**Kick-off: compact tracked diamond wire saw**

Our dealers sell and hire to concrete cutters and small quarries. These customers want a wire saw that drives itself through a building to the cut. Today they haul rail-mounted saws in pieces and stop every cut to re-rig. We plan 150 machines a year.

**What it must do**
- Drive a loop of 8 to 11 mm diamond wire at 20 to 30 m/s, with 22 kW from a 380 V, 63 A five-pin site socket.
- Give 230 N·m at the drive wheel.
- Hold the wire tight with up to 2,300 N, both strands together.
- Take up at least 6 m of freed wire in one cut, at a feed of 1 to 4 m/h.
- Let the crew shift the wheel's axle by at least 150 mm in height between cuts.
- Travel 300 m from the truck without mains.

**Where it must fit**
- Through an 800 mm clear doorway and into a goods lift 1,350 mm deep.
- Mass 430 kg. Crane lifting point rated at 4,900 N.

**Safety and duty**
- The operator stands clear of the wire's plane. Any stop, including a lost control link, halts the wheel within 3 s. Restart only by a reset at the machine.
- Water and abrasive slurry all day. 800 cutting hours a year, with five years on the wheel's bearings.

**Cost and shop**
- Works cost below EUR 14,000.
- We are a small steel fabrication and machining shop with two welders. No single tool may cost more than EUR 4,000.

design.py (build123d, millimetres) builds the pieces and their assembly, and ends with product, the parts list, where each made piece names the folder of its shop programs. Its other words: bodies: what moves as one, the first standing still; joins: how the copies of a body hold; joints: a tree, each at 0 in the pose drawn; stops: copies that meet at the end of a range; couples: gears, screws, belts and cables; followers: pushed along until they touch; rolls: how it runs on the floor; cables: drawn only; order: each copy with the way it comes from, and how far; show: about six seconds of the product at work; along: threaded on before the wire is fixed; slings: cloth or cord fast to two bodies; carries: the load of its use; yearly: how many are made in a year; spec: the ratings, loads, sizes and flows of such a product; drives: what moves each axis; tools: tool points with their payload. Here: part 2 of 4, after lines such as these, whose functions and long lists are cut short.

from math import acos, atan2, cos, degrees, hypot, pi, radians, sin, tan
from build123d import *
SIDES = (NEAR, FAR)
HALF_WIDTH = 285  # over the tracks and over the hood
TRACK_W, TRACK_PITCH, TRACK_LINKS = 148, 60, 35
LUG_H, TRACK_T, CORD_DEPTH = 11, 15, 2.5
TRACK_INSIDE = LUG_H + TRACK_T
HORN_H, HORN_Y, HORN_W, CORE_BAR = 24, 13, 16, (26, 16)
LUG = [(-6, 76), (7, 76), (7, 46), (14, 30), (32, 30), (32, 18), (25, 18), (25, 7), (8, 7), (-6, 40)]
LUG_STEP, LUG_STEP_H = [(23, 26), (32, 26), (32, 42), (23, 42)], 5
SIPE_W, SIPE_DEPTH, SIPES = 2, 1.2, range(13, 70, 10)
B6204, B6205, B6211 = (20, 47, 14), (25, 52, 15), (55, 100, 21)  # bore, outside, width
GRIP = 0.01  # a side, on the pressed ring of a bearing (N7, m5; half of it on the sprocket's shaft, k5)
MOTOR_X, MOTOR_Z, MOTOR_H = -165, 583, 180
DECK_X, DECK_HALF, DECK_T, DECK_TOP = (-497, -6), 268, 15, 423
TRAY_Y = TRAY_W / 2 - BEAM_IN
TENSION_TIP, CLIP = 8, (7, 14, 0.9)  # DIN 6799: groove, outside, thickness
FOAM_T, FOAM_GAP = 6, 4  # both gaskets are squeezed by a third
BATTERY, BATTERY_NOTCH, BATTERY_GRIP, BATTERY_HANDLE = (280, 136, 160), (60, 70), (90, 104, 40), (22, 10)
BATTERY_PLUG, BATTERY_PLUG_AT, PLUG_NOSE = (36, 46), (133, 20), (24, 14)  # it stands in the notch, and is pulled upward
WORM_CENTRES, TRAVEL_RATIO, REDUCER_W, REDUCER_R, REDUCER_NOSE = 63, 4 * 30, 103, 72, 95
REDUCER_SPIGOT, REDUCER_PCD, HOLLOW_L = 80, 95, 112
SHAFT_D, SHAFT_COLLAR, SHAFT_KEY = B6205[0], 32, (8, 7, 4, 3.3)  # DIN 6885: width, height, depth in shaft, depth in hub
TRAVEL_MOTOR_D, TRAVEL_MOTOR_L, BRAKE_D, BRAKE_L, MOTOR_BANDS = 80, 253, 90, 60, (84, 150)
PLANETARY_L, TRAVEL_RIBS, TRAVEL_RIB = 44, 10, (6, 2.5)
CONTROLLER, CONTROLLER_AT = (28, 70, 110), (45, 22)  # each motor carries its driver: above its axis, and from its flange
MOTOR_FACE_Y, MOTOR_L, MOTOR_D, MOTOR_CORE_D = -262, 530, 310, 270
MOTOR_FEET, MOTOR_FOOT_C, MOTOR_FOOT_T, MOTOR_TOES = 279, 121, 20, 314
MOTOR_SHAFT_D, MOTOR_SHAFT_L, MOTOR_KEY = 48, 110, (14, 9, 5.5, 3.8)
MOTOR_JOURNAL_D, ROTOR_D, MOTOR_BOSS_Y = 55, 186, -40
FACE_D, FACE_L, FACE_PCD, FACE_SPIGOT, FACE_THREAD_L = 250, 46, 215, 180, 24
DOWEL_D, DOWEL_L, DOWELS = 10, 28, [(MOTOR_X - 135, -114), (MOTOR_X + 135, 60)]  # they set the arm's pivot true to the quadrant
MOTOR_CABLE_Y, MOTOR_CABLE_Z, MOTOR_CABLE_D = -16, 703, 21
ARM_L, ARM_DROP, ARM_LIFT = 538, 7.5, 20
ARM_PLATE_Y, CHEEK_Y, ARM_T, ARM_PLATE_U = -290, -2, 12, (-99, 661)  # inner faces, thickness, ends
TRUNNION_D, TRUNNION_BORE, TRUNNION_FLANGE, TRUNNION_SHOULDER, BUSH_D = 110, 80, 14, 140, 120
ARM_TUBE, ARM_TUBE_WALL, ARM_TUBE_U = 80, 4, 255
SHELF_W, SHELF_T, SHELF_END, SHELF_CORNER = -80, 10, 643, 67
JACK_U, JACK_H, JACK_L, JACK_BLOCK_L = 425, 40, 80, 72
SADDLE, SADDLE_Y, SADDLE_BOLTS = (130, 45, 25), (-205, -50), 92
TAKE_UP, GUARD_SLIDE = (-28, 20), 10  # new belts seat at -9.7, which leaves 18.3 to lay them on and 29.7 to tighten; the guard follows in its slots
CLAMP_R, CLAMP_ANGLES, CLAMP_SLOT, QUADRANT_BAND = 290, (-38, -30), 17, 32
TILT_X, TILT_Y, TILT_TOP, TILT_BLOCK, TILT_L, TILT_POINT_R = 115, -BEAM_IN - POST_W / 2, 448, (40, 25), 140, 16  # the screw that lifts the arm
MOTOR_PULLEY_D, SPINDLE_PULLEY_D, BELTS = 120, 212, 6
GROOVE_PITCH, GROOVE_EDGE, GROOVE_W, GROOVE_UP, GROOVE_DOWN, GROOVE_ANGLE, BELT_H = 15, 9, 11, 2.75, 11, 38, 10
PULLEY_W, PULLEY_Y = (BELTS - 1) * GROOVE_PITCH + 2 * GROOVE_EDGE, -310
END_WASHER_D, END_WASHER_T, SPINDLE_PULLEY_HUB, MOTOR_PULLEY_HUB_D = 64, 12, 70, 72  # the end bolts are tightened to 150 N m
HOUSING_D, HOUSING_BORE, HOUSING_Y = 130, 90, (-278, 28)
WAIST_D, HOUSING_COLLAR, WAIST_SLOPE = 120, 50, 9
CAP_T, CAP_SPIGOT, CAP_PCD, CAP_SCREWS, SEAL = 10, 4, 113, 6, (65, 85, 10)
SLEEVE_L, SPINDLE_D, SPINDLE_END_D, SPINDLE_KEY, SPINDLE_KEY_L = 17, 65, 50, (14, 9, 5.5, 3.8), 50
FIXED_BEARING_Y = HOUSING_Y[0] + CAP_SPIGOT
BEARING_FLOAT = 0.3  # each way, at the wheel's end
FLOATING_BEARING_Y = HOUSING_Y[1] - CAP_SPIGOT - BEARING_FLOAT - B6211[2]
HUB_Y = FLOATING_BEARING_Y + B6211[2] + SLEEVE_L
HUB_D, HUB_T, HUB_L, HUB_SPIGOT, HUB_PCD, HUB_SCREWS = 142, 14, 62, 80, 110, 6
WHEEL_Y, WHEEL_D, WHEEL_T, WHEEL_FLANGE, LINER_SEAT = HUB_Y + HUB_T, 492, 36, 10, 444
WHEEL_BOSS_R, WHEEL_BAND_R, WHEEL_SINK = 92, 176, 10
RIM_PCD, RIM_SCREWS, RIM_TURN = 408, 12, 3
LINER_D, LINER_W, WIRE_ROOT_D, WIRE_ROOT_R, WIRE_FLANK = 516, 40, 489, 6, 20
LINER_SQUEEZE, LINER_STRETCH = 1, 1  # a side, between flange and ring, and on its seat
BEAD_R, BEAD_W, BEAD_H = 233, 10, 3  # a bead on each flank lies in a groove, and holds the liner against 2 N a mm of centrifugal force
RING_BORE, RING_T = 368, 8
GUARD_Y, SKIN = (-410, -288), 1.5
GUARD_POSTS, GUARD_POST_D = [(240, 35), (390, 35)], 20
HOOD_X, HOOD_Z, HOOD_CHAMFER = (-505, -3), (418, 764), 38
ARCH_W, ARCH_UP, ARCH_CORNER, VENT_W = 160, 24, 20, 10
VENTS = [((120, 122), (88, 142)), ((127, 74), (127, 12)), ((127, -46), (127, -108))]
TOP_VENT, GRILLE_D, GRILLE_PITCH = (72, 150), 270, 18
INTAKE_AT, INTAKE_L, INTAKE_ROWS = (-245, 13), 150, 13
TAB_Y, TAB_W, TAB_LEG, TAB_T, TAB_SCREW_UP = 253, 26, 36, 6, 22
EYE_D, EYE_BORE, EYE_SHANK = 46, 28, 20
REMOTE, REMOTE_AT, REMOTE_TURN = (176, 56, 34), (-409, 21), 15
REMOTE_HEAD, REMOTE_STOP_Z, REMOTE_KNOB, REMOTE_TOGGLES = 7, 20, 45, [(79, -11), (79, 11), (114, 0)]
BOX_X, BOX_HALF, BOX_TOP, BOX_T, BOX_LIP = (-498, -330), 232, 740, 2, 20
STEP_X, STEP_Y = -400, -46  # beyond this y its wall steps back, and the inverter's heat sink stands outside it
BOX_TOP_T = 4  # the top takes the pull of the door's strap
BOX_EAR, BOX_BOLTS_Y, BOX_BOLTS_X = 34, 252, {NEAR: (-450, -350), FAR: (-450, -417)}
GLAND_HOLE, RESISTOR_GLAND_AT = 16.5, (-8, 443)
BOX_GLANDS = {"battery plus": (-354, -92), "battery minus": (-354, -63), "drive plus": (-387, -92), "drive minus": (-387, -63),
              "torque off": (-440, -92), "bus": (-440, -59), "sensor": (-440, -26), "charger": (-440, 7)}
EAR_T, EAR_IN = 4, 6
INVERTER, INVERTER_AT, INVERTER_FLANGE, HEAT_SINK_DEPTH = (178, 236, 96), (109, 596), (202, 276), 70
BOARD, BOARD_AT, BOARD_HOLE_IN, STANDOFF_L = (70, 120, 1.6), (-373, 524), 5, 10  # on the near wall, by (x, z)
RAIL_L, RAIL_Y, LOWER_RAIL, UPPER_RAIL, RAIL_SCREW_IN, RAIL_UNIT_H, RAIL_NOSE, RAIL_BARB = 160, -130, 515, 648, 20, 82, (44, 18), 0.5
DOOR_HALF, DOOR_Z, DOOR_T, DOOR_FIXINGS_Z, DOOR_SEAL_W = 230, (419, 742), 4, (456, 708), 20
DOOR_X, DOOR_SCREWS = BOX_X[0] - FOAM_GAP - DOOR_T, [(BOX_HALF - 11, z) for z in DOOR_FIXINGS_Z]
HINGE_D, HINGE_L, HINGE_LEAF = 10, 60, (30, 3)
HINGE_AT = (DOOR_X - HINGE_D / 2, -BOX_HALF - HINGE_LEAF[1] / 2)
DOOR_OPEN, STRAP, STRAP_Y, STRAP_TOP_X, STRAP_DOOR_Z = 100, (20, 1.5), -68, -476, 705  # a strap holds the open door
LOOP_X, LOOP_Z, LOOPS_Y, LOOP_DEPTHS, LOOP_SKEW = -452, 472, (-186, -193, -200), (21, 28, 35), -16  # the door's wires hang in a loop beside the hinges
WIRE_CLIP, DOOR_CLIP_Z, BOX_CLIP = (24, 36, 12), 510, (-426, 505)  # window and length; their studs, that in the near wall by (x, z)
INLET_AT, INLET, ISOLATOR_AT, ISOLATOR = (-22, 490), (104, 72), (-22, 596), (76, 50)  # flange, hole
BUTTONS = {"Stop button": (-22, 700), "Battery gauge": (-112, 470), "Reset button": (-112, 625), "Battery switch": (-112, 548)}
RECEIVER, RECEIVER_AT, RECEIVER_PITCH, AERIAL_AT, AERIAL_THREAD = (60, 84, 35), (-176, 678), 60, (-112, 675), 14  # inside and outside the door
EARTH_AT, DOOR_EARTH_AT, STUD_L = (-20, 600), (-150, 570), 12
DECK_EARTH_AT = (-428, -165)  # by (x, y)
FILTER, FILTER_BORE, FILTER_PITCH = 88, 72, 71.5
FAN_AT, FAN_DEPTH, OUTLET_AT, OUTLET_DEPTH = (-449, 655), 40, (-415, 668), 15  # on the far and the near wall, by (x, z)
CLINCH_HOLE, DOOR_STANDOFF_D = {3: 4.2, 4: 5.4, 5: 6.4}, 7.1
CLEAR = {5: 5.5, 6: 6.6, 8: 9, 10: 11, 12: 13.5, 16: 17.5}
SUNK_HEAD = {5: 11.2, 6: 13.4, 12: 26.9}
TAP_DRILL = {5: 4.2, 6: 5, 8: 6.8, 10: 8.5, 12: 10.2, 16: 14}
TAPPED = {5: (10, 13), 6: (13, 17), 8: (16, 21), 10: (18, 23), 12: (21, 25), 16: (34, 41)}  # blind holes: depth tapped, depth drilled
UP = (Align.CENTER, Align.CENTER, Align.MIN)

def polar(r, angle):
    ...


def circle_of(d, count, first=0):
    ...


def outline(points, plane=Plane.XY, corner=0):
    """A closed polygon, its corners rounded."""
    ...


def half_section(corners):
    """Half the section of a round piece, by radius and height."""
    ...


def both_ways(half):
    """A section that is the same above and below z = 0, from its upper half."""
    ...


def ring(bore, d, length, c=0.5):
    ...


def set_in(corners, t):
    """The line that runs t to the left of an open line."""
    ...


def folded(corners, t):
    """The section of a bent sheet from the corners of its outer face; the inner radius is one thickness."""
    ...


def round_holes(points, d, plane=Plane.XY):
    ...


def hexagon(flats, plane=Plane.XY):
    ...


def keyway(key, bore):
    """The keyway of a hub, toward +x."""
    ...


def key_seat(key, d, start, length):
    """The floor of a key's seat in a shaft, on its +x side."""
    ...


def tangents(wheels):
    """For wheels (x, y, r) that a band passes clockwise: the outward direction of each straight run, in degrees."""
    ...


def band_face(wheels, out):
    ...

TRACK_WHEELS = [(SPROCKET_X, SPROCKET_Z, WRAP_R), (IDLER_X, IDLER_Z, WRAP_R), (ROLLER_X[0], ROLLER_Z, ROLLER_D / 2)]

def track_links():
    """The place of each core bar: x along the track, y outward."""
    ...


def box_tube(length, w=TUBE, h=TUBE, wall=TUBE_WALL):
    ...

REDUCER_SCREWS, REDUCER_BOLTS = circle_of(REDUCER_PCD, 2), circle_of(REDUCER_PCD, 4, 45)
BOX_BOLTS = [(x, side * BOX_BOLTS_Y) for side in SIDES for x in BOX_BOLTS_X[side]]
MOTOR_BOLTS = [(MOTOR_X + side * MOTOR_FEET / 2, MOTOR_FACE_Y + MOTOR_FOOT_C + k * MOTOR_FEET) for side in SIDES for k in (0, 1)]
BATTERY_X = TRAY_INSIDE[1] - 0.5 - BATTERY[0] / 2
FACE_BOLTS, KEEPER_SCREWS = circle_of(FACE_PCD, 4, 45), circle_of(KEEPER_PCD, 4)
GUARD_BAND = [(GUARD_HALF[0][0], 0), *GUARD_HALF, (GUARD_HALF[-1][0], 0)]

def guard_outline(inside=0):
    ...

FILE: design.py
def make_arm_plate():
    rear, front = ARM_PLATE_U
    with BuildPart() as plate:
        with BuildSketch():
            add(guard_outline(SKIN + 1))
            with Locations((GUARD_SLIDE, 0)):
                add(guard_outline(SKIN + 1), mode=Mode.INTERSECT)
            with Locations(((rear + front) / 2, 0)):
                Rectangle(front - rear, front - rear, mode=Mode.INTERSECT)
        extrude(amount=ARM_T)
        Hole(BUSH_D / 2)
        with BuildSketch():
            SlotCenterPoint((ARM_L + sum(TAKE_UP) / 2, 0), (ARM_L + TAKE_UP[1], 0), 84)
            with Locations(*[(u + GUARD_SLIDE / 2, w) for u, w in GUARD_POSTS]):
                SlotCenterToCenter(GUARD_SLIDE, CLEAR[8])
        extrude(amount=ARM_T, mode=Mode.SUBTRACT)
    return plate.part


CLAMP_BOLTS = [polar(CLAMP_R, angle) for angle in CLAMP_ANGLES]
ARM_SPAN = CHEEK_Y - ARM_PLATE_Y


def make_arm_cheek():
    rear, front, top = ARM_TUBE_U - ARM_TUBE / 2 - 10, ARM_TUBE_U + ARM_TUBE / 2 + 10, SHELF_W + ARM_TUBE + 10
    jack, under, foot = SHELF_W + JACK_H + 10, SHELF_W - SHELF_T - 12, CLAMP_BOLTS[0][1] - 27
    with BuildPart() as cheek:
        extrude(outline([(rear, top), (rear, foot), (ARM_TUBE_U, foot), (front + 25, under - 25), (SHELF_END, under), (SHELF_END, SHELF_W + 8),
                         (JACK_U + 44, SHELF_W + 8), (JACK_U + 16, jack), (front + 35, jack), (front, top)], corner=6), ARM_T)
        with Locations(*CLAMP_BOLTS):
            Hole(CLAMP_SLOT / 2)
    return cheek.part


def make_arm_tube():
    return box_tube(ARM_SPAN, ARM_TUBE, ARM_TUBE, ARM_TUBE_WALL)


SHELF_BOLTS = [(ARM_L + side * SADDLE_BOLTS / 2, y) for y in SADDLE_Y for side in SIDES]


def make_arm_shelf():
    with BuildPart() as shelf:
        with BuildSketch():
            Polygon((ARM_TUBE_U, ARM_PLATE_Y), (SHELF_END - SHELF_CORNER, ARM_PLATE_Y), (SHELF_END, ARM_PLATE_Y + SHELF_CORNER), (SHELF_END, CHEEK_Y), (ARM_TUBE_U, CHEEK_Y), align=None)
            with Locations(*[(u + sum(TAKE_UP) / 2, y) for u, y in SHELF_BOLTS]):
                SlotCenterToCenter(TAKE_UP[1] - TAKE_UP[0], CLEAR[12], mode=Mode.SUBTRACT)
            with Locations(((ARM_TUBE_U + ARM_TUBE / 2 + JACK_U) / 2, ARM_PLATE_Y + ARM_SPAN / 2)):
                RectangleRounded(70, 200, 20, mode=Mode.SUBTRACT)  # lets slurry through
        extrude(amount=SHELF_T)
    return shelf.part


JACK_BAR, JACK_BLOCK = (ARM_SPAN, SADDLE_Y[0] - ARM_PLATE_Y), (JACK_BLOCK_L, JACK_BLOCK_L + SADDLE_Y[1] - CHEEK_Y)  # length, and the place of the screw


def jack_seat(length, screw):
    with BuildPart() as bar:
        Box(length, JACK_H, ARM_T, align=Align.MIN)
        with Locations((screw, JACK_H / 2)):
            Hole(12 / 2)
    return bar.part


def make_jack_bar():
    return jack_seat(*JACK_BAR)


def make_jack_block():
    return jack_seat(*JACK_BLOCK)


def make_saddle():
    with BuildPart() as saddle:
        with BuildSketch():
            with Locations((0, SHELF_W)):
                Rectangle(SADDLE[0], SADDLE[1], align=(Align.CENTER, Align.MIN))
            Circle(WAIST_D / 2, mode=Mode.SUBTRACT)
        extrude(amount=SADDLE[2] / 2, both=True)
        with Locations(*[Plane.XZ.offset(-SHELF_W).location * Pos(side * SADDLE_BOLTS / 2, 0) for side in SIDES]):
            Hole(12 / 2, TAPPED[12][0])
            Hole(TAP_DRILL[12] / 2, TAPPED[12][1])
    return saddle.part


HOUSING_L = HOUSING_Y[1] - HOUSING_Y[0]
HOUSING_SEATS = (CAP_SPIGOT + B6211[2], FLOATING_BEARING_Y - BEARING_FLOAT - HOUSING_Y[0])
SPINDLE_HOUSING = [(B6211[1] / 2, 0, 0.8), (HOUSING_D / 2, 0, 0.8), (HOUSING_D / 2, HOUSING_L, 0.8), (B6211[1] / 2, HOUSING_L, 0.8), (B6211[1] / 2, HOUSING_SEATS[1]),
                   (HOUSING_BORE / 2, HOUSING_SEATS[1]), (HOUSING_BORE / 2, HOUSING_SEATS[0]), (B6211[1] / 2, HOUSING_SEATS[0])]
WAIST = [(HOUSING_D / 2, HOUSING_COLLAR), (WAIST_D / 2, HOUSING_COLLAR + WAIST_SLOPE), (WAIST_D / 2, HOUSING_L - HOUSING_COLLAR - WAIST_SLOPE), (HOUSING_D / 2, HOUSING_L - HOUSING_COLLAR)]
CAP_HOLES = circle_of(CAP_PCD, CAP_SCREWS)


def make_spindle_housing():
    with BuildPart() as housing:
        revolve(half_section(SPINDLE_HOUSING[:2] + WAIST + SPINDLE_HOUSING[2:]), Axis.Z)
        for end in (Rot(180, 0, 0), Pos(0, 0, HOUSING_L)):
            with Locations(*[end * Pos(x, y) for x, y in CAP_HOLES]):
                Hole(6 / 2, TAPPED[6][0])
                Hole(TAP_DRILL[6] / 2, TAPPED[6][1])
    return housing.part


SEAL_FLOOR = SEAL[2] + 1 - CAP_SPIGOT
BEARING_CAP = [(SEAL[1] / 2, -CAP_SPIGOT, 0.8), (B6211[1] / 2 - 0.03, -CAP_SPIGOT, 0.5), (B6211[1] / 2 - 0.03, 0), (HOUSING_D / 2, 0, 0.5), (HOUSING_D / 2, CAP_T, 0.5),
               (SEAL[0] / 2 + 1, CAP_T, 0.5), (SEAL[0] / 2 + 1, SEAL_FLOOR), (SEAL[1] / 2, SEAL_FLOOR)]


def make_bearing_cap():
    with BuildPart() as cap:
        revolve(half_section(BEARING_CAP), Axis.Z)
        with Locations(*[(x, y, CAP_T) for x, y in CAP_HOLES]):
            CounterSinkHole(CLEAR[6] / 2, SUNK_HEAD[6] / 2, counter_sink_angle=90)
    return cap.part


SEAL_SLEEVE = ring(B6211[0], SEAL[0], SLEEVE_L, 0.8)


def make_seal_sleeve():
    with BuildPart() as sleeve:
        revolve(half_section(SEAL_SLEEVE), Axis.Z)
    return sleeve.part


PULLEY_NOSE_Y = FIXED_BEARING_Y - SLEEVE_L
SPINDLE_ENDS = (PULLEY_NOSE_Y - SPINDLE_PULLEY_HUB + 1, HUB_Y + HUB_L - 1)
SPINDLE_KEYS = (SPINDLE_ENDS[0] + 8, SPINDLE_ENDS[1] - 5 - SPINDLE_KEY_L)
END_R, SLEEVE_R, JOURNAL_R = SPINDLE_END_D / 2 - 0.02, B6211[0] / 2 - 0.02, B6211[0] / 2 + GRIP
SPINDLE = [(0, SPINDLE_ENDS[0]), (END_R, SPINDLE_ENDS[0], 1), (END_R, PULLEY_NOSE_Y + 2), (SLEEVE_R, PULLEY_NOSE_Y + 2, 0.8), (SLEEVE_R, FIXED_BEARING_Y),
           (JOURNAL_R, FIXED_BEARING_Y + 1), (JOURNAL_R, FIXED_BEARING_Y + B6211[2]), (SPINDLE_D / 2, FIXED_BEARING_Y + B6211[2], 0.5), (SPINDLE_D / 2, FLOATING_BEARING_Y, 0.5),
           (JOURNAL_R, FLOATING_BEARING_Y), (JOURNAL_R, HUB_Y - SLEEVE_L - 1), (SLEEVE_R, HUB_Y - SLEEVE_L), (SLEEVE_R, HUB_Y - 2, 0.8), (END_R, HUB_Y - 2),
           (END_R, SPINDLE_ENDS[1], 1), (0, SPINDLE_ENDS[1])]


def make_spindle():
    with BuildPart() as spindle:
        revolve(half_section(SPINDLE), Axis.Z)
        for start in SPINDLE_KEYS:
            extrude(key_seat(SPINDLE_KEY, SPINDLE_END_D, start, SPINDLE_KEY_L), SPINDLE_KEY[1], mode=Mode.SUBTRACT)
        with Locations(Pos(0, 0, SPINDLE_ENDS[0]) * Rot(180, 0, 0), Pos(0, 0, SPINDLE_ENDS[1])):
            Hole(16 / 2, TAPPED[16][0])
            Hole(TAP_DRILL[16] / 2, TAPPED[16][1])
    return spindle.part


def vee(d, z, low, high):
    """The four corners of a V of the belts' angle, from low to high about the pitch circle."""
    half = lambda h: GROOVE_W / 2 + h * tan(radians(GROOVE_ANGLE / 2))
    return [(d / 2 + high, z - half(high)), (d / 2 + low, z - half(low)), (d / 2 + low, z + half(low)), (d / 2 + high, z + half(high))]


GROOVES = [GROOVE_EDGE + k * GROOVE_PITCH for k in range(BELTS)]


def pulley_section(d, bore, nose_d, nose, hub, recess_d):
    rim, end = d / 2 + GROOVE_UP, nose + PULLEY_W
    return [(bore / 2, 0, 0.5), (nose_d / 2, 0, 1), (nose_d / 2, nose), (rim, nose, 1), (rim, end, 1), (recess_d / 2, end, 1), (recess_d / 2, hub), (bore / 2, hub, 1)]


MOTOR_PULLEY_NOSE, SPINDLE_PULLEY_NOSE = MOTOR_FACE_Y - PULLEY_Y, PULLEY_NOSE_Y - PULLEY_Y
MOTOR_PULLEY = pulley_section(MOTOR_PULLEY_D, MOTOR_SHAFT_D, MOTOR_PULLEY_HUB_D, MOTOR_PULLEY_NOSE, MOTOR_SHAFT_L + 1, 70)
SPINDLE_PULLEY = [*pulley_section(SPINDLE_PULLEY_D, SPINDLE_END_D, 76, SPINDLE_PULLEY_NOSE, SPINDLE_PULLEY_HUB, 160)[:-2],
                  (80, 40, 3), (40, 40, 3), (40, SPINDLE_PULLEY_HUB, 1), (SPINDLE_END_D / 2, SPINDLE_PULLEY_HUB, 1)]  # a web joins hub and rim


def pulley(section, d, nose, key, bore):
    with BuildPart() as part:
        revolve(half_section(section), Axis.Z)
        for z in GROOVES:
            revolve(half_section(vee(d, nose + z, -GROOVE_DOWN, GROOVE_UP + 1)), Axis.Z, mode=Mode.SUBTRACT)
        extrude(keyway(key, bore), nose + PULLEY_W, mode=Mode.SUBTRACT)
    return part.part


def make_motor_pulley():
    return pulley(MOTOR_PULLEY, MOTOR_PULLEY_D, MOTOR_PULLEY_NOSE, MOTOR_KEY, MOTOR_SHAFT_D)


def make_spindle_pulley():
    return pulley(SPINDLE_PULLEY, SPINDLE_PULLEY_D, SPINDLE_PULLEY_NOSE, SPINDLE_KEY, SPINDLE_END_D)


def make_end_washer():
    with BuildPart() as washer:
        with BuildSketch():
            Circle(END_WASHER_D / 2)
            Circle(CLEAR[16] / 2, mode=Mode.SUBTRACT)
        extrude(amount=END_WASHER_T)
    return washer.part


# ---------------------------------------------------------------- drive wheel
WHEEL_HUB = [(SPINDLE_END_D / 2, 0, 0.8), (HUB_D / 2, 0, 1), (HUB_D / 2, HUB_T, 0.5), (HUB_SPIGOT / 2 - 0.05, HUB_T), (HUB_SPIGOT / 2 - 0.05, HUB_L, 1), (SPINDLE_END_D / 2, HUB_L, 0.8)]
HUB_HOLES, RIM_HOLES = circle_of(HUB_PCD, HUB_SCREWS, 30), circle_of(RIM_PCD, RIM_SCREWS)


def make_wheel_hub():
    with BuildPart() as hub:
        revolve(half_section(WHEEL_HUB), Axis.Z)
        extrude(keyway(SPINDLE_KEY, SPINDLE_END_D), HUB_L, mode=Mode.SUBTRACT)
        with Locations(*HUB_HOLES):
            Hole(12 / 2)
    return hub.part


WHEEL_FACE = [(WHEEL_BOSS_R, 0), (WHEEL_BOSS_R + WHEEL_SINK, WHEEL_SINK), (WHEEL_BAND_R - WHEEL_SINK, WHEEL_SINK), (WHEEL_BAND_R, 0)]
DRIVE_WHEEL = [(HUB_SPIGOT / 2, 0, 1), *WHEEL_FACE, (WHEEL_D / 2, 0, 1), (WHEEL_D / 2, WHEEL_FLANGE, 0.5), (LINER_SEAT / 2, WHEEL_FLANGE), (LINER_SEAT / 2, WHEEL_T, 1),
               *[(r, WHEEL_T - z) for r, z in reversed(WHEEL_FACE)], (HUB_SPIGOT / 2, WHEEL_T, 1)]
RIM_COUNTERBORE = (18, 10)


def bead_groove(face):
    inner, outer = BEAD_R - BEAD_W / 2, BEAD_R + BEAD_W / 2
    return half_section([(inner, face - BEAD_H), (outer, face - BEAD_H), (outer, face), (inner, face)])


def make_drive_wheel():
    with BuildPart() as wheel:
        revolve(half_section(DRIVE_WHEEL), Axis.Z)
        revolve(bead_groove(WHEEL_FLANGE), Axis.Z, mode=Mode.SUBTRACT)
        with Locations(*HUB_HOLES):
            Hole(CLEAR[12] / 2)
        with Locations(*[Pos(x, y) * Rot(180, 0, 0) for x, y in RIM_HOLES]):
            CounterBoreHole(CLEAR[10] / 2, RIM_COUNTERBORE[0] / 2, RIM_COUNTERBORE[1])
    return wheel.part


LINER_FOOT = WHEEL_T - WHEEL_FLANGE
WIRE_Y = WHEEL_Y + WHEEL_FLANGE + LINER_FOOT / 2


def wire_groove():
    """The section of the wire's groove, open beyond the rim."""
    centre, rim = WIRE_ROOT_D / 2 + WIRE_ROOT_R, LINER_D / 2 + 2
    dr, dz = polar(WIRE_ROOT_R, 90 + WIRE_FLANK)
    mouth = dz + (rim - centre - dr) * tan(radians(WIRE_FLANK))
    with BuildSketch(Plane.XZ) as groove:
        with BuildLine():
            ThreePointArc((centre + dr, dz), (WIRE_ROOT_D / 2, 0), (centre + dr, -dz))
            Polyline((centre + dr, -dz), (rim, -mouth), (rim, mouth), (centre + dr, dz))
        make_face()
    return groove.sketch


LINER_FLANK, BEAD_TOP = LINER_FOOT / 2 + LINER_SQUEEZE, LINER_FOOT / 2 + BEAD_H
WHEEL_LINER = both_ways([(LINER_SEAT / 2 - LINER_STRETCH, LINER_FLANK, 2), (BEAD_R - BEAD_W / 2, LINER_FLANK), (BEAD_R - BEAD_W / 2, BEAD_TOP, 0.5), (BEAD_R + BEAD_W / 2, BEAD_TOP, 0.5),
                         (BEAD_R + BEAD_W / 2, LINER_FLANK), (WHEEL_D / 2, LINER_FLANK), (WHEEL_D / 2, LINER_W / 2), (LINER_D / 2, LINER_W / 2, 2)])


def make_wheel_liner():
    with BuildPart() as liner:
        revolve(half_section(WHEEL_LINER), Axis.Z)
        revolve(wire_groove(), Axis.Z, mode=Mode.SUBTRACT)
    return liner.part


def make_retaining_ring():
    with BuildPart() as retainer:
        with BuildSketch():
            Circle(WHEEL_D / 2)
            Circle(RING_BORE / 2, mode=Mode.SUBTRACT)
        extrude(amount=RING_T)
        revolve(bead_groove(RING_T), Axis.Z, mode=Mode.SUBTRACT)
        with Locations(*RIM_HOLES):
            Hole(CLEAR[10] / 2)
    return retainer.part


# ---------------------------------------------------------------- covers, TIG welded and brushed
def make_guard_face():
    with BuildPart() as face:
        extrude(guard_outline(), SKIN)
    return face.part


GUARD_DEPTH = GUARD_Y[1] - GUARD_Y[0] - SKIN


def make_guard_band():
    with BuildPart() as band:
        extrude(folded(GUARD_BAND, SKIN), GUARD_DEPTH / 2, both=True)
    return band.part


GUARD_POST_L = ARM_PLATE_Y - ARM_T - GUARD_Y[0] - SKIN
GUARD_POST = [(0, -GUARD_POST_L), (GUARD_POST_D / 2, -GUARD_POST_L, 0.5), (GUARD_POST_D / 2, 0, 0.5), (0, 0)]


def make_guard_post():
    with BuildPart() as post:
        revolve(half_section(GUARD_POST), Axis.Z)
        Hole(8 / 2, TAPPED[8][0])
        Hole(TAP_DRILL[8] / 2, TAPPED[8][1])
    return post.part


HOOD = [(x - MOTOR_X, z - MOTOR_Z) for x, z in ((HOOD_X[1], HOOD_Z[0]), (HOOD_X[1], HOOD_Z[1] - HOOD_CHAMFER), (HOOD_X[1] - HOOD_CHAMFER, HOOD_Z[1]),
                                                (HOOD_X[0], HOOD_Z[1]), (HOOD_X[0], HOOD_Z[0]))]
OPENING_H, OPENING_HALF, OPENING_CORNER = DOOR_Z[1] + 3 - HOOD_Z[0], TAB_Y - TAB_W / 2, 4  # in the rear wall, for the door


def make_hood():
    with BuildPart() as hood:
        extrude(folded(HOOD, SKIN), HALF_WIDTH - SKIN, both=True)
        extrude(round_holes([(0, 0)], 16, Plane.ZX), HOOD[2][1], mode=Mode.SUBTRACT)
        extrude(round_holes([(DECK_TOP + TAB_SCREW_UP - MOTOR_Z, side * TAB_Y) for side in SIDES], 8, Plane.YZ), -HOOD[-1][0], both=True, mode=Mode.SUBTRACT)
        with BuildSketch(Plane.YZ.offset(HOOD[-1][0])):  # for the door of the electrical box
            with Locations((HOOD[-1][1], 0)):
                RectangleRounded(2 * OPENING_H, 2 * OPENING_HALF, OPENING_CORNER)
        extrude(amount=SKIN, mode=Mode.SUBTRACT)
    return hood.part


def hood_end():
    with BuildSketch() as end:
        add(outline(HOOD))
        fillet(end.vertices().sort_by(Axis.Y)[2:], 2 * SKIN)
    return end.sketch


def make_hood_near_side():
    with BuildPart() as side:
        with BuildSketch() as sketch:
            add(hood_end())
            with Locations((0, ARCH_UP - 100)):
                SlotCenterToCenter(200, ARCH_W, rotation=90, mode=Mode.SUBTRACT)
            fillet(sketch.vertices().group_by(Axis.Y)[0].sort_by(Axis.X)[1:3], ARCH_CORNER)
            SlotCenterPoint((0, TOP_VENT[1]), (TOP_VENT[0] / 2, TOP_VENT[1]), VENT_W, mode=Mode.SUBTRACT)
            for (x0, z0), (x1, z1) in VENTS:
                for way in SIDES:
                    SlotCenterPoint((way * (x0 + x1) / 2, (z0 + z1) / 2), (way * x1, z1), VENT_W, mode=Mode.SUBTRACT)
        extrude(amount=SKIN)
    return side.part


def make_hood_far_side():
    with BuildPart() as side:
        with BuildSketch():
            add(hood_end())
            for row in range(-6, 7):  # the grille before the motor's fan
                z = row * GRILLE_PITCH
                reach = GRILLE_D / 2 * sin(acos(2 * z / GRILLE_D))
                with Locations(*[(way * (reach + 5) / 2, z) for way in SIDES]):
                    SlotOverall(reach - 5, VENT_W, mode=Mode.SUBTRACT)
            with Locations(INTAKE_AT), GridLocations(0, GRILLE_PITCH, 1, INTAKE_ROWS):
                SlotOverall(INTAKE_L, VENT_W, mode=Mode.SUBTRACT)  # fresh air for the inverter's heat sink and the filter fan
        extrude(amount=SKIN)
    return side.part


# ---------------------------------------------------------------- electrical box
BOX_FOOT = DECK_TOP + BOX_T
BOX_PLAN = [(BOX_X[0], -BOX_HALF), (BOX_X[1], -BOX_HALF), (BOX_X[1], STEP_Y), (STEP_X, STEP_Y), (STEP_X, BOX_HALF), (BOX_X[0], BOX_HALF)]
BOX_SHELL = [(BOX_X[0], BOX_LIP - BOX_HALF), *BOX_PLAN, (BOX_X[0], BOX_HALF - BOX_LIP)]


def corners_of(at, w, h):
    return [(at[0] + a * w / 2, at[1] + b * h / 2) for a in SIDES for b in SIDES]


INVERTER_HOLES = [(k * (INVERTER[0] / 2 - 19), way * (INVERTER_FLANGE[1] / 2 - 8)) for k in (-1, 0, 1) for way in SIDES]
INVERTER_SCREWS = [(INVERTER_AT[0] + y, INVERTER_AT[1] + z) for y, z in INVERTER_HOLES]
RAIL_HOLES = [(way * (RAIL_L / 2 - RAIL_SCREW_IN), 0) for way in SIDES]
RAIL_SCREWS = [(RAIL_Y + y, z) for z in (LOWER_RAIL, UPPER_RAIL) for y, _ in RAIL_HOLES]

RECEIVER_HOLES = [(0, way * RECEIVER_PITCH / 2) for way in SIDES]
RECEIVER_SCREWS = [(RECEIVER_AT[0], RECEIVER_AT[1] + z) for _, z in RECEIVER_HOLES]
BOARD_SPAN = (BOARD[0] - 2 * BOARD_HOLE_IN, BOARD[1] - 2 * BOARD_HOLE_IN)
BOARD_HOLES, BOARD_POSTS = corners_of((0, 0), *BOARD_SPAN), corners_of(BOARD_AT, *BOARD_SPAN)
FILTER_HOLES, FAN_LEAD = corners_of((0, 0), FILTER_PITCH, FILTER_PITCH), (FAN_AT[0] + 20, FAN_AT[1] - 39)
DOOR_STUDS = [(STRAP_Y, STRAP_DOOR_Z), (LOOPS_Y[1], DOOR_CLIP_Z)]
FLANGE_SCREWS = [*corners_of(INLET_AT, INLET[0] - 18, INLET[0] - 18), *corners_of(ISOLATOR_AT, ISOLATOR[0] - 18, ISOLATOR[0] - 18)]


def make_box_shell():
    deep, shallow, lips = (Plane.YZ.offset(x) for x in (BOX_X[1] - BOX_T, STEP_X - BOX_T, BOX_X[0]))
    near, far = Plane.XZ.offset(BOX_HALF - BOX_T), Plane.XZ.offset(-BOX_HALF)
    holes = [(RAIL_SCREWS, CLINCH_HOLE[5], deep), (INVERTER_SCREWS, CLINCH_HOLE[5], shallow), ([EARTH_AT], 5, shallow), ([(MOTOR_CABLE_Y, MOTOR_CABLE_Z)], 32.5, shallow),
             ([RESISTOR_GLAND_AT], GLAND_HOLE, shallow), (DOOR_SCREWS, DOOR_STANDOFF_D, lips), (BOARD_POSTS, CLINCH_HOLE[3], near), ([BOX_CLIP], 5, near), ([FAN_LEAD], 5, far)]
    for at, wall in ((OUTLET_AT, near), (FAN_AT, far)):
        holes += [([at], FILTER_BORE, wall), (corners_of(at, FILTER_PITCH, FILTER_PITCH), CLINCH_HOLE[4], wall)]
    with BuildPart() as shell:
        extrude(folded(BOX_SHELL, BOX_T), BOX_TOP - BOX_T - BOX_FOOT)
        for points, d, plane in holes:
            extrude(round_holes([(along, z - BOX_FOOT) for along, z in points], d, plane), BOX_T, mode=Mode.SUBTRACT)
        with BuildSketch(shallow):  # the heat sink passes through
            with Locations((INVERTER_AT[0], INVERTER_AT[1] - BOX_FOOT)):
                RectangleRounded(INVERTER[0] + 2, INVERTER[1] + 2, 2)
        extrude(amount=BOX_T, mode=Mode.SUBTRACT)
    return shell.part


def make_box_floor():
    with BuildPart() as floor:
        with BuildSketch():
            add(outline(BOX_PLAN, corner=2 * BOX_T))
            for side, (rear, front) in BOX_BOLTS_X.items():
                with Locations(((rear + front) / 2, side * BOX_HALF)):
                    RectangleRounded(front - rear + 24, 2 * BOX_EAR, 6)
        extrude(amount=BOX_T)
        for points, d in ((BOX_BOLTS, CLEAR[8]), (BOX_GLANDS.values(), GLAND_HOLE), ([DECK_EARTH_AT], CLEAR[5])):
            with Locations(*points):
                Hole(d / 2)
    return floor.part


def make_box_top():
    with BuildPart() as top:
        extrude(outline(BOX_PLAN, corner=2 * BOX_T), BOX_TOP_T)
        with Locations((STRAP_TOP_X, STRAP_Y)):
            Hole(5 / 2)
    return top.part


def make_box_door():
    with BuildPart() as door:
        with BuildSketch():
            with Locations((0, sum(DOOR_Z) / 2)):
                RectangleRounded(2 * DOOR_HALF, DOOR_Z[1] - DOOR_Z[0], 3)
        extrude(amount=DOOR_T)
        for points, d in ((DOOR_SCREWS + RECEIVER_SCREWS, CLEAR[5]), (FLANGE_SCREWS, CLINCH_HOLE[5]), ([INLET_AT], INLET[1]), ([ISOLATOR_AT], ISOLATOR[1]), (BUTTONS.values(), 22.5),
                          ([AERIAL_AT], GLAND_HOLE), ([DOOR_EARTH_AT, *DOOR_STUDS], 5)):
            with Locations(*points):
                Hole(d / 2)
    return door.part


def make_door_gasket():
    w, h = 2 * DOOR_HALF, DOOR_Z[1] - DOOR_Z[0]
    with BuildPart() as gasket:
        with BuildSketch():
            with Locations((0, sum(DOOR_Z) / 2)):
                RectangleRounded(w, h, 3)
                RectangleRounded(w - 2 * DOOR_SEAL_W, h - 2 * DOOR_SEAL_W, 5, mode=Mode.SUBTRACT)
        extrude(amount=FOAM_T)
        with Locations(*DOOR_SCREWS):
            Hole(8 / 2)
    return gasket.part


def make_feed_board():
    with BuildPart() as board:
        Box(*BOARD, align=(Align.CENTER, Align.CENTER, Align.MIN))
        with Locations(*BOARD_HOLES):
            Hole(3.2 / 2)
    return board.part


# ---------------------------------------------------------------- bought parts
HEX = {5: (8, 3.5, 4.7), 10: (16, 6.4, 8.4), 12: (18, 7.5, 10.8), 14: (21, 8.8, 12.8), 16: (24, 10, 14.8), 20: (30, 12.5, 18)}  # across flats, head, nut
THIN_NUT_H = 8  # M16


def turned(corners):
    with BuildPart() as part:
        revolve(half_section(corners), Axis.Z)
    return part.part


def shank(d, length):
    c = min(0.6, 0.12 * d)
    return [(0, -length), (d / 2 - c, -length), (d / 2, c - length), (d / 2, 0)]


def socket_screw(section, flats, top, depth):
    with BuildPart() as screw:
        revolve(half_section(section), Axis.Z)
        extrude(hexagon(flats, Plane.XY.offset(top)), -depth, mode=Mode.SUBTRACT)
    return screw.part


def cap_screw(d, length):
    head, key = {6: (10, 5), 8: (13, 6), 10: (16, 8), 12: (18, 10)}[d]
    return socket_screw([*shank(d, length), (head / 2, 0), (head / 2, d, 0.1 * d), (0, d)], key, d, 0.55 * d)


def button_screw(d, length):
    head, high, key = {3: (5.7, 1.65, 2), 4: (7.6, 2.2, 2.5), 5: (9.5, 2.75, 3), 6: (10.5, 3.3, 4)}[d]
    return socket_screw([*shank(d, length), (head / 2, 0), (head / 2, 0.15 * high), (0.43 * head, 0.5 * high), (0.32 * head, 0.82 * high), (0.2 * head, high), (0, high)], key, high, 0.6 * high)


def sunk_screw(d, length):
    head = SUNK_HEAD[d]
    return socket_screw([*shank(d, length)[:-1], (d / 2, (d - head) / 2), (head / 2, 0), (0, 0)], {5: 3, 6: 4, 12: 8}[d], 0, 0.4 * d)


def hex_blank(flats, high):
    with BuildPart() as blank:
        extrude(hexagon(flats), high)
        revolve(half_section([(0, 0), (flats / 2, 0), (0.6 * flats, 0.08 * flats), (0.6 * flats, high - 0.08 * flats), (flats / 2, high), (0, high)]), Axis.Z, mode=Mode.INTERSECT)
    return blank.part


def hex_bolt(d, length):
    with BuildPart() as bolt:
        add(hex_blank(*HEX[d][:2]))
        revolve(half_section([*shank(d, length), (0, 0)]), Axis.Z)
    return bolt.part


def nut(d, flats=None, high=None):
    with BuildPart() as part:
        add(hex_blank(flats or HEX[d][0], high or HEX[d][2]))
        Hole(d / 2)
    return part.part


def lock_nut(d, high):
    """A nut with a nylon insert."""
    flats, _, body = HEX[d]
    with BuildPart() as part:
        add(hex_blank(flats, body))
        revolve(half_section([(0, body), (0.47 * flats, body), (0.47 * flats, high, 0.07 * flats), (0, high)]), Axis.Z)
        Hole(d / 2)
    return part.part


def make_tilt_screw():
    """DIN 480: square head, collar and round point; the point is at the origin."""
    rim = polar(TILT_POINT_R, degrees(acos(6 / TILT_POINT_R)))
    with BuildPart() as screw:
        with BuildSketch(Plane.XZ):
            with BuildLine():
                RadiusArc((0, 0), (6, rim[1] - TILT_POINT_R), TILT_POINT_R)
                Polyline((6, rim[1] - TILT_POINT_R), (6, -5), (8, -7), (8, -TILT_L), (12.5, -TILT_L), (12.5, -TILT_L - 4), (0, -TILT_L - 4), (0, 0))
            make_face()
        revolve(axis=Axis.Z)
        with BuildSketch(Plane.XY.offset(-TILT_L - 4)):
            RectangleRounded(17, 17, 2)
        extrude(amount=-16)
    return screw.part


def make_hinge_pin():
    with BuildPart() as half:
        revolve(half_section([(0, -HINGE_L / 2), (HINGE_D / 2, -HINGE_L / 2, 2), (HINGE_D / 2, 0), (2.95, 0), (2.95, 24, 1), (0, 24)]), Axis.Z)
        with Locations((0, 0, -2)):
            Box(*HINGE_LEAF, HINGE_L / 2 - 4, align=(Align.MIN, Align.CENTER, Align.MAX))
    return half.part


def make_hinge_socket():
    with BuildPart() as half:
        with Locations((HINGE_D / 2, 0, 2)):
            Box(HINGE_LEAF[1], HINGE_LEAF[0], HINGE_L / 2 - 4, align=(Align.MAX, Align.MIN, Align.MIN))
        revolve(half_section([(0, 0), (HINGE_D / 2 - 0.2, 0), (HINGE_D / 2 - 0.2, HINGE_L / 2, 2), (0, HINGE_L / 2)]), Axis.Z)
        Cylinder(3, 26, align=UP, mode=Mode.SUBTRACT)
    return half.part


def make_door_strap():
    """It hangs folded behind the shut door."""
    width, t = STRAP
    door, top, fold = DOOR_X + DOOR_T, BOX_TOP - BOX_T, STRAP_TOP_X - 16
    swung = Vector(HINGE_AT) + (Vector(door, STRAP_Y) - Vector(HINGE_AT)).rotate(Axis.Z, DOOR_OPEN)
    taut = (swung - Vector(STRAP_TOP_X, STRAP_Y, top - STRAP_DOOR_Z)).length
    low = round((top + STRAP_DOOR_Z + STRAP_TOP_X - door - taut) / 2 - 4)
    with BuildPart() as strap:
        with BuildSketch():
            add(outline([(door, STRAP_DOOR_Z + 12), (door, low), (fold + t, low), (fold + t, top - t), (STRAP_TOP_X + 12, top - t), (STRAP_TOP_X + 12, top), (fold, top),
                         (fold, low + t), (door + t, low + t), (door + t, STRAP_DOOR_Z + 12)]))
        extrude(amount=width / 2, both=True)
        extrude(round_holes([(STRAP_DOOR_Z, 0)], CLEAR[5], Plane.YZ.offset(door)), t, mode=Mode.SUBTRACT)
        extrude(round_holes([(0, STRAP_TOP_X)], CLEAR[5], Plane.ZX.offset(top)), -t, mode=Mode.SUBTRACT)
    return strap.part


def make_wire_clip():
    (w, h, length), t = WIRE_CLIP, STRAP[1]
    with BuildPart() as clip:
        with BuildSketch(Plane.XZ.offset(8)):
            with Locations((0, h / 2 + t)):
                RectangleRounded(w + 2 * t, h + 2 * t, 3 + t)
                RectangleRounded(w, h, 3, mode=Mode.SUBTRACT)
        extrude(amount=length)
        Box(14, 16, t, align=UP)
        Hole(CLEAR[5] / 2)
    return clip.part


def make_dome_nut():
    with BuildPart() as dome:
        add(hex_blank(16, 8))
        with Locations((0, 0, 8)):
            Cylinder(7.6, 4.4, align=UP)
        with Locations((0, 0, 12.4)):
            Sphere(7.6, 0, 90, align=UP)
        Cylinder(5, 12, align=UP, mode=Mode.SUBTRACT)
    return dome.part


def washer(bore, d, t):
    return turned([(bore / 2, 0), (d / 2, 0), (d / 2, t), (bore / 2, t)])


def make_clip():
    groove, d, t = CLIP
    with BuildPart() as clip:
        with BuildSketch():
            Circle(d / 2)
            Circle(groove / 2, mode=Mode.SUBTRACT)
            Rectangle(0.85 * groove, d, align=(Align.CENTER, Align.MAX), mode=Mode.SUBTRACT)
        extrude(amount=t)
    return clip.part


def clinch_nut(d):
    body, high = {4: 7.9, 5: 8.7}[d], 2
    return turned([(d / 2, -0.9), (CLINCH_HOLE[d] / 2, -0.9), (CLINCH_HOLE[d] / 2, 0), (body / 2, 0), (body / 2, high), (d / 2, high)])


def bearing_rings(size):
    bore, d, width = size
    land = bore + 0.32 * (d - bore)
    return washer(bore, land, width), washer(land + 0.6, d, width)


def make_lip_seal():
    bore, d, width = SEAL[0], SEAL[1] + 0.3, SEAL[2]  # its rubber jacket is oversize
    return turned([(d / 2, 0), (d / 2, width), (bore / 2 + 1, width), (bore / 2, 4), (bore / 2, 3), (bore / 2 + 3, 2), (bore / 2 + 3, width - 2), (d / 2 - 2, width - 2), (d / 2 - 2, 0)])


def parallel_key(key, d, start, length):
    with BuildPart() as part:
        extrude(key_seat(key, d, start, length), key[1])
    return part.part


def gland(d, flats, thread, high, cable):
    with BuildPart() as part:
        extrude(hexagon(flats), 3.5)
        revolve(half_section([(0, -thread), (d / 2, -thread), (d / 2, 7), (0.55 * flats, 7), (0.55 * flats, high, 3), (0, high)]), Axis.Z)
        Hole(cable / 2 + 0.1)
    return part.part


def make_track():
    links = track_links()
    tread = TRACK_T - CORD_DEPTH
    with BuildPart() as link:  # two lugs with their steps and sipes, two guide horns
        for way in SIDES:
            loft([outline([(way * across, along - 13) for along, across in set_in(LUG[-1:] + LUG + LUG[:1], wider)[1:-1]], Plane.ZX.offset(tread + up))
                  for up, wider in ((-2.5, 4.5), (LUG_H + 2, 0))], ruled=True)
            extrude(outline([(way * across, along - 13) for along, across in LUG_STEP], Plane.ZX.offset(tread - 2.5)), LUG_STEP_H + 2.5)
            with Locations(*[(0, tread + LUG_H - SIPE_DEPTH, way * across) for across in SIPES]):
                Box(TRACK_PITCH, LUG_H, SIPE_W, align=(Align.CENTER, Align.MIN, Align.CENTER), mode=Mode.SUBTRACT)
            extrude(outline([(-14, 0), (-5, -CORD_DEPTH - HORN_H), (5, -CORD_DEPTH - HORN_H), (14, 0)], Plane.XY.offset(way * HORN_Y)), way * HORN_W)
    with BuildPart() as bar:
        with BuildSketch():
            SlotOverall(*CORE_BAR)
        extrude(amount=HORN_Y + 1, both=True)
    with BuildPart() as track:
        extrude(band_face(TRACK_WHEELS, TRACK_T), TRACK_W / 2, both=True)
        extrude(band_face(TRACK_WHEELS, 0), TRACK_W / 2, both=True, mode=Mode.SUBTRACT)
        extrude(band_face(TRACK_WHEELS, TRACK_T - 3), HORN_Y - 1, both=True, mode=Mode.SUBTRACT)  # pockets for the sprocket's teeth
        add([place * solid for place in links for solid in link.solids()])
        add([place * bar.part for place in links])
        extrude(band_face(TRACK_WHEELS, TRACK_INSIDE), TRACK_W / 2, both=True, mode=Mode.INTERSECT)
    return track.part


BELT_WHEELS = [(0, 0, MOTOR_PULLEY_D / 2), (ARM_L, 0, SPINDLE_PULLEY_D / 2)]


def make_v_belt():
    normal = tangents(BELT_WHEELS)[0]
    with BuildPart() as belt:
        for (x, _, r), start, wrap in zip(BELT_WHEELS, (normal, -normal), (360 - 2 * normal, 2 * normal)):
            section = half_section(vee(2 * r, 0, GROOVE_UP - BELT_H, GROOVE_UP))
            revolve(Location((x, 0), start) * section, Axis((x, 0, 0), (0, 0, 1)), wrap)
        for way in SIDES:
            extrude(Rot(0, 0, way * normal) * half_section(vee(MOTOR_PULLEY_D, 0, GROOVE_UP - BELT_H, GROOVE_UP)), ARM_L * sin(radians(normal)), dir=polar(1, way * (normal - 90)))
    return belt.part


TERMINAL_X = -296  # the rear face of the motor's terminal box


def make_main_motor():
    core, fins, cowl, shield = MOTOR_CORE_D / 2, MOTOR_D / 2, 120 - MOTOR_L, FACE_L + 24
    toe, journal, bore = MOTOR_TOES / 2, MOTOR_JOURNAL_D / 2 + 0.1, ROTOR_D / 2 + 1
    feet = [(x - MOTOR_X, MOTOR_FACE_Y - y) for x, y in MOTOR_BOLTS]
    with BuildPart() as motor:
        revolve(half_section([(0, -1), (45, -1), (45, 3.5), (FACE_SPIGOT / 2 - 0.02, 3.5, 0.8), (FACE_SPIGOT / 2 - 0.02, 0), (FACE_D / 2, 0), (FACE_D / 2, -FACE_L), (core, 12 - shield), (core, cowl),
                              (fins, cowl), (fins, -MOTOR_L, 20), (0, -MOTOR_L)]), Axis.Z)
        with BuildSketch(Plane.XY.offset(-shield)):
            with PolarLocations((core + fins) / 2 - 1, 29, -50, 290):
                Rectangle(fins - core + 1, 4)
        extrude(amount=cowl + shield)
        for way in SIDES:
            extrude(outline([(way * x, y) for x, y in ((84, -MOTOR_H), (toe, -MOTOR_H), (toe, MOTOR_FOOT_T - MOTOR_H), (112, MOTOR_FOOT_T - MOTOR_H), (96, -90), (72, -108))],
                            Plane.XY.offset(26 - MOTOR_FOOT_C)), -MOTOR_FEET - 52)
        extrude(round_holes([(z, x) for x, z in feet], 14.5, Plane.ZX.offset(-MOTOR_H)), MOTOR_FOOT_T, mode=Mode.SUBTRACT)
        extrude(round_holes([(MOTOR_FACE_Y - y, x - MOTOR_X) for x, y in DOWELS], DOWEL_D + 0.04, Plane.ZX.offset(-MOTOR_H)), MOTOR_FOOT_T, mode=Mode.SUBTRACT)
        with Locations((TERMINAL_X - MOTOR_X, MOTOR_CABLE_Z - MOTOR_Z, MOTOR_FACE_Y - MOTOR_CABLE_Y + 20)):
            Box(76, 84, 120, align=(Align.MIN, Align.CENTER, Align.CENTER))  # terminal box, with its gland
        extrude(round_holes([(MOTOR_CABLE_Z - MOTOR_Z, MOTOR_FACE_Y - MOTOR_CABLE_Y)], 36, Plane.YZ.offset(TERMINAL_X - MOTOR_X)), -16)
        # This boss lifts the motor alone; its eye is taken out before the bail goes on
        extrude(round_holes([(MOTOR_FACE_Y - MOTOR_BOSS_Y, 0)], 40, Plane.ZX.offset(fins)), core - fins - 5)
        extrude(round_holes([(MOTOR_FACE_Y - MOTOR_BOSS_Y, 0)], 12, Plane.ZX.offset(fins)), -EYE_SHANK - 4, mode=Mode.SUBTRACT)
        extrude(round_holes(FACE_BOLTS, 12), -FACE_THREAD_L, mode=Mode.SUBTRACT)
        revolve(half_section([(0, 4), (journal, 4), (journal, -40), (112, -56), (112, -110), (bore, -110), (bore, -350), (112, -350), (112, cowl + 30), (journal, cowl + 20), (journal, cowl - 8),
                              (fins - 3, cowl - 8), (fins - 3, 22 - MOTOR_L), (fins - 22, 3 - MOTOR_L), (0, 3 - MOTOR_L)]), Axis.Z, mode=Mode.SUBTRACT)  # stator bore, winding rooms, fan room
        extrude(round_holes(circle_of(230, 24) + circle_of(170, 18) + circle_of(110, 12), 22, Plane.XY.offset(-MOTOR_L)), 3, mode=Mode.SUBTRACT)
        extrude(round_holes([polar((core + fins) / 2 - 1, 10 * k - 45) for k in range(28)], 14, Plane.XY.offset(cowl)), -8, mode=Mode.SUBTRACT)
    return motor.part


def make_main_rotor():
    journal, core = MOTOR_JOURNAL_D / 2, ROTOR_D / 2
    with BuildPart() as rotor:
        revolve(half_section([(0, 30 - MOTOR_L), (40, 30 - MOTOR_L), (40, 90 - MOTOR_L), (125, 90 - MOTOR_L), (125, 95 - MOTOR_L), (journal, 95 - MOTOR_L), (journal, -350), (core, -350), (core, -110),
                              (journal, -110), (journal, 0), (MOTOR_SHAFT_D / 2, 0), (MOTOR_SHAFT_D / 2, MOTOR_SHAFT_L, 1), (0, MOTOR_SHAFT_L)]), Axis.Z)
        with BuildSketch(Plane.XY.offset(90 - MOTOR_L)):
            with PolarLocations(80, 7):
                Rectangle(86, 4)  # fan blades
        extrude(amount=-50)
        extrude(key_seat(MOTOR_KEY, MOTOR_SHAFT_D, 10, 90), MOTOR_KEY[1], mode=Mode.SUBTRACT)
        with Locations((0, 0, MOTOR_SHAFT_L)):
            Hole(16 / 2, 36)
    return rotor.part


WORM_AXIS = Plane((0, WORM_CENTRES, 0), (0, 1, 0), (1, 0, 0))


def make_reducer_case():
    with BuildPart() as case:
        with BuildSketch():
            RectangleRounded(2 * REDUCER_R, 2 * REDUCER_R, 30)
        extrude(amount=REDUCER_W / 2, both=True)
        revolve(half_section(both_ways([(REDUCER_SPIGOT / 2 - 0.02, REDUCER_W / 2 + 3, 1), (0, REDUCER_W / 2 + 3)])), Axis.Z)
        extrude(round_holes([(0, 0)], 78, WORM_AXIS.offset(-REDUCER_R + 2)), REDUCER_R + REDUCER_NOSE - 12)
        with BuildSketch(WORM_AXIS.offset(REDUCER_NOSE)):
            RectangleRounded(100, 100, 12)
        extrude(amount=-10)
        Cylinder(54, 36, mode=Mode.SUBTRACT)
        Hole(20.05)
        extrude(round_holes([(0, 0)], 30.1, WORM_AXIS.offset(-60)), 60 + REDUCER_NOSE, mode=Mode.SUBTRACT)
        for way in SIDES:
            extrude(round_holes(REDUCER_SCREWS + REDUCER_BOLTS, 8, Plane.XY.offset(way * REDUCER_W / 2)), -way * 16, mode=Mode.SUBTRACT)
    return case.part


def make_worm_wheel():
    with BuildPart() as wheel:
        revolve(half_section(both_ways([(WORM_CENTRES - 15.5, 17.8), (20, 17.8), (20, HOLLOW_L / 2), (SHAFT_D / 2, HOLLOW_L / 2, 0.5)])), Axis.Z)
        extrude(keyway(SHAFT_KEY, SHAFT_D), HOLLOW_L, both=True, mode=Mode.SUBTRACT)
    return wheel.part


def make_travel_motor():
    """Its x axis points up. From the flange: the planetary stage, the ribbed motor in its two bands, the brake, the encoder."""
    r, cap, (rib_w, rib_h) = TRAVEL_MOTOR_D / 2, TRAVEL_MOTOR_L - BRAKE_L, TRAVEL_RIB
    collar = [(r + 4.5, 0), (r + 4.5, 18, 1), (r + 1, 18), (r + 1, 32), (r + 4, 32, 1), (r + 4, PLANETARY_L, 1.5), (r, PLANETARY_L)]
    bands = [p for z in MOTOR_BANDS for p in ((r, z - 6), (r + rib_h + 1, z - 6), (r + rib_h + 1, z + 6), (r, z + 6))]
    with BuildPart() as motor:
        revolve(half_section([(15.05, 0), *collar, *bands, (r, cap), (BRAKE_D / 2, cap, 1), (BRAKE_D / 2, cap + 31), (BRAKE_D / 2 - 2, cap + 31), (BRAKE_D / 2 - 2, cap + 35), (BRAKE_D / 2, cap + 35),
                              (BRAKE_D / 2, TRAVEL_MOTOR_L, 2), (0, TRAVEL_MOTOR_L), (0, cap + 42), (30, cap + 42), (30, cap + 30), (7.55, cap + 30), (7.55, cap - 20), (22, cap - 20), (22, 40), (15.05, 40)]), Axis.Z)
        with BuildSketch():
            RectangleRounded(100, 100, 12)
            Circle(15.05, mode=Mode.SUBTRACT)
        extrude(amount=10)
        extrude(round_holes(corners_of((0, 0), 78, 78), 10, Plane.XY.offset(10)), 6)  # heads of the flange screws
        with BuildSketch(Plane.XY.offset(18)):
            with PolarLocations(r, TRAVEL_RIBS, 180 / TRAVEL_RIBS):
                Rectangle(2 * rib_h, rib_w)
        extrude(amount=cap - 18)
        for z in MOTOR_BANDS:  # each band's two pads, with their screws
            for side in SIDES:
                with BuildSketch(Plane.YZ.rotated((0, 0, 54 * side)).offset(r)):
                    with Locations((0, z)):
                        RectangleRounded(18, 14, 2)
                extrude(amount=6)
                extrude(Rot(0, 0, 54 * side) * round_holes([(0, z)], 8, Plane.YZ.offset(r)), 9)
        with Locations((r - 3, 0, PLANETARY_L + 4)):
            Box(CONTROLLER_AT[0] - r + 3, 30, 26, align=(Align.MIN, Align.CENTER, Align.MIN))  # the leads pass through this neck to the driver
    return motor.part


def make_track_controller():
    (high, w, length), (foot, start) = CONTROLLER, CONTROLLER_AT
    with BuildPart() as driver:
        with Locations((foot, 0, start)):
            Box(high, w, length, align=(Align.MIN, Align.CENTER, Align.MIN))
        fillet(driver.edges().filter_by(Axis.X), 4)
        with Locations((foot + high, 0, start + length / 2)), GridLocations(0, 8, 1, 7):
            Box(8, 4, length - 20, mode=Mode.SUBTRACT)  # cooling ribs
    return driver.part


def make_travel_rotor():
    cap = TRAVEL_MOTOR_L - BRAKE_L  # worm, magnets, brake disc
    return turned([(0, -REDUCER_NOSE - 59.8), (15, -REDUCER_NOSE - 59.8), (15, 40.2), (21.5, 40.2), (21.5, cap - 20.2), (7.5, cap - 20.2), (7.5, cap + 33), (28, cap + 33), (28, cap + 39), (0, cap + 39)])


def make_battery():
    length, width, high = BATTERY
    with BuildPart() as battery:
        Box(*BATTERY, align=UP)
        fillet(battery.edges(), 5)
        with Locations((-length / 2, 0, high)):
            Box(2 * BATTERY_NOTCH[0], width, 2 * BATTERY_NOTCH[1], mode=Mode.SUBTRACT)
        with Locations((BATTERY_PLUG_AT[0] - BATTERY_X, BATTERY_PLUG_AT[1] - TRAY_Y, high - BATTERY_NOTCH[1])):
            Hole(PLUG_NOSE[0] / 2, PLUG_NOSE[1] + 1)  # its socket
        with Locations((0, 0, high)):  # a handle bridges a pocket for the fingers
            Box(*BATTERY_GRIP, align=(Align.CENTER, Align.CENTER, Align.MAX), mode=Mode.SUBTRACT)
            Box(BATTERY_HANDLE[0], BATTERY_GRIP[1], BATTERY_HANDLE[1], align=(Align.CENTER, Align.CENTER, Align.MAX))
    return battery.part


def make_battery_plug():
    (d, high), (nose_d, nose) = BATTERY_PLUG, PLUG_NOSE
    return turned([(0, -nose), (nose_d / 2 + 0.02, -nose, 1), (nose_d / 2 + 0.02, 0), (d / 2, 0), (d / 2, high, 3), (0, high)])


def make_eye_bolt():
    with BuildPart() as eye:
        revolve(half_section([*shank(12, EYE_SHANK), (12.5, 0), (12.5, 5, 1.5), (0, 5)]), Axis.Z)
        with Locations((0, 0, EYE_D / 2 + 1)):
            Torus((EYE_D + EYE_BORE) / 4, (EYE_D - EYE_BORE) / 4 - 0.5, rotation=(90, 0, 0))
    return eye.part


def make_remote():
    length, width, high = REMOTE
    with BuildPart() as case:
        extrude(outline([(6, 0), (length - 4, 0), (length, 6), (length, high + REMOTE_HEAD - 6), (length - 6, high + REMOTE_HEAD), (length - 32, high + REMOTE_HEAD), (length - 46, high), (3, high), (0, high - 6), (0, 10)], Plane.XZ), width / 2, both=True)
        fillet([e for e in case.edges() if abs(e.center().Y) > 1], 4)
        with Locations((0, 0, 18)):
            Box(14, width, 7, mode=Mode.SUBTRACT)  # for the lanyard
        extrude(round_holes(REMOTE_TOGGLES, 12, Plane.XY.offset(high)), -8, mode=Mode.SUBTRACT)
        extrude(round_holes([(0, REMOTE_STOP_Z)], 16, Plane.YZ.offset(length)), -8, mode=Mode.SUBTRACT)
        extrude(round_holes([(REMOTE_KNOB, 0)], 6.04, Plane.XY.offset(high)), 9)  # the knob's shaft
    return case.part


def make_remote_knob():
    with BuildPart() as knob:
        Cylinder(12, 4, align=UP)
        with BuildSketch(Plane.XY.offset(4)):
            SlotOverall(23, 10)
        extrude(amount=9)
        Cylinder(3, 10, align=UP, mode=Mode.SUBTRACT)
    return knob.part


def make_toggle_nut():
    return turned([(0, -7), (6, -7), (6, 0), (8, 0), (8, 3), (10, 3), (10, 7, 2), (6, 7), (5, 11), (2.52, 11), (2.52, 20), (0, 20)])


def make_toggle():
    return turned([(0, 10), (2.5, 10), (2.5, 0), (4.5, 0), (4.5, 14, 2.5), (0, 14)])


def make_remote_stop():
    return turned([(0, -7), (8, -7), (8, 0), (10, 0), (10, 4), (16, 4), (16, 20, 3), (0, 20)])


def potted_unit(size):
    """A ribbed aluminium case on a foot plate with two ears."""
    w, length, high = size
    body = length - 4 * EAR_IN
    with BuildPart() as unit:
        Box(w, length, EAR_T, align=UP)
        Box(w, body, high, align=UP)
        with GridLocations(0, length - 2 * EAR_IN, 1, 2):
            Hole(CLEAR[5] / 2)
        with Locations((0, 0, high)), GridLocations(8, 0, 6, 1):
            Box(4, body, 6, mode=Mode.SUBTRACT)
    return unit.part


def make_inverter():
    """Its flange seals on the wall; the finned heat sink, with its own fans, stands through it."""
    w, h, deep = INVERTER
    sink = BOX_T + HEAT_SINK_DEPTH
    with BuildPart() as inverter:
        Box(*INVERTER_FLANGE, EAR_T, align=UP)
        with BuildSketch(Plane.XY.offset(-sink)):
            RectangleRounded(w, h, 2)
        extrude(amount=sink + deep)
        with Locations(*INVERTER_HOLES):
            Hole(CLEAR[5] / 2)
        with Locations((0, 0, 2 - sink)), GridLocations(0, 11, 1, 21):
            Box(w, 8, HEAT_SINK_DEPTH - 10, align=UP, mode=Mode.SUBTRACT)
    return inverter.part


def make_receiver():
    with BuildPart() as receiver:
        Box(*RECEIVER, align=UP)
        fillet(receiver.edges().filter_by(Axis.Z), 3)
        extrude(round_holes(RECEIVER_HOLES, 5), 9, mode=Mode.SUBTRACT)
    return receiver.part


def make_aerial():
    return turned([(0, -AERIAL_THREAD), (8, -AERIAL_THREAD), (8, 0), (11, 0), (11, 8, 1), (7, 12), (6, 62, 3), (0, 62)])


RAIL = (35, 27, 7.5, 1)  # IEC 60715 top hat: over the lips, over the trough, height, thickness


def make_din_rail():
    lips, trough, high, t = RAIL[0] / 2, RAIL[1] / 2, RAIL[2], RAIL[3]
    half = [(trough, 0), (trough, high - t), (lips, high - t), (lips, high), (trough - t, high), (trough - t, t)]
    with BuildPart() as rail:
        extrude(outline(half + [(-y, z) for y, z in reversed(half)], Plane.YZ), RAIL_L / 2, both=True)
        with Locations(*RAIL_HOLES):
            Hole(CLEAR[5] / 2)
    return rail.part
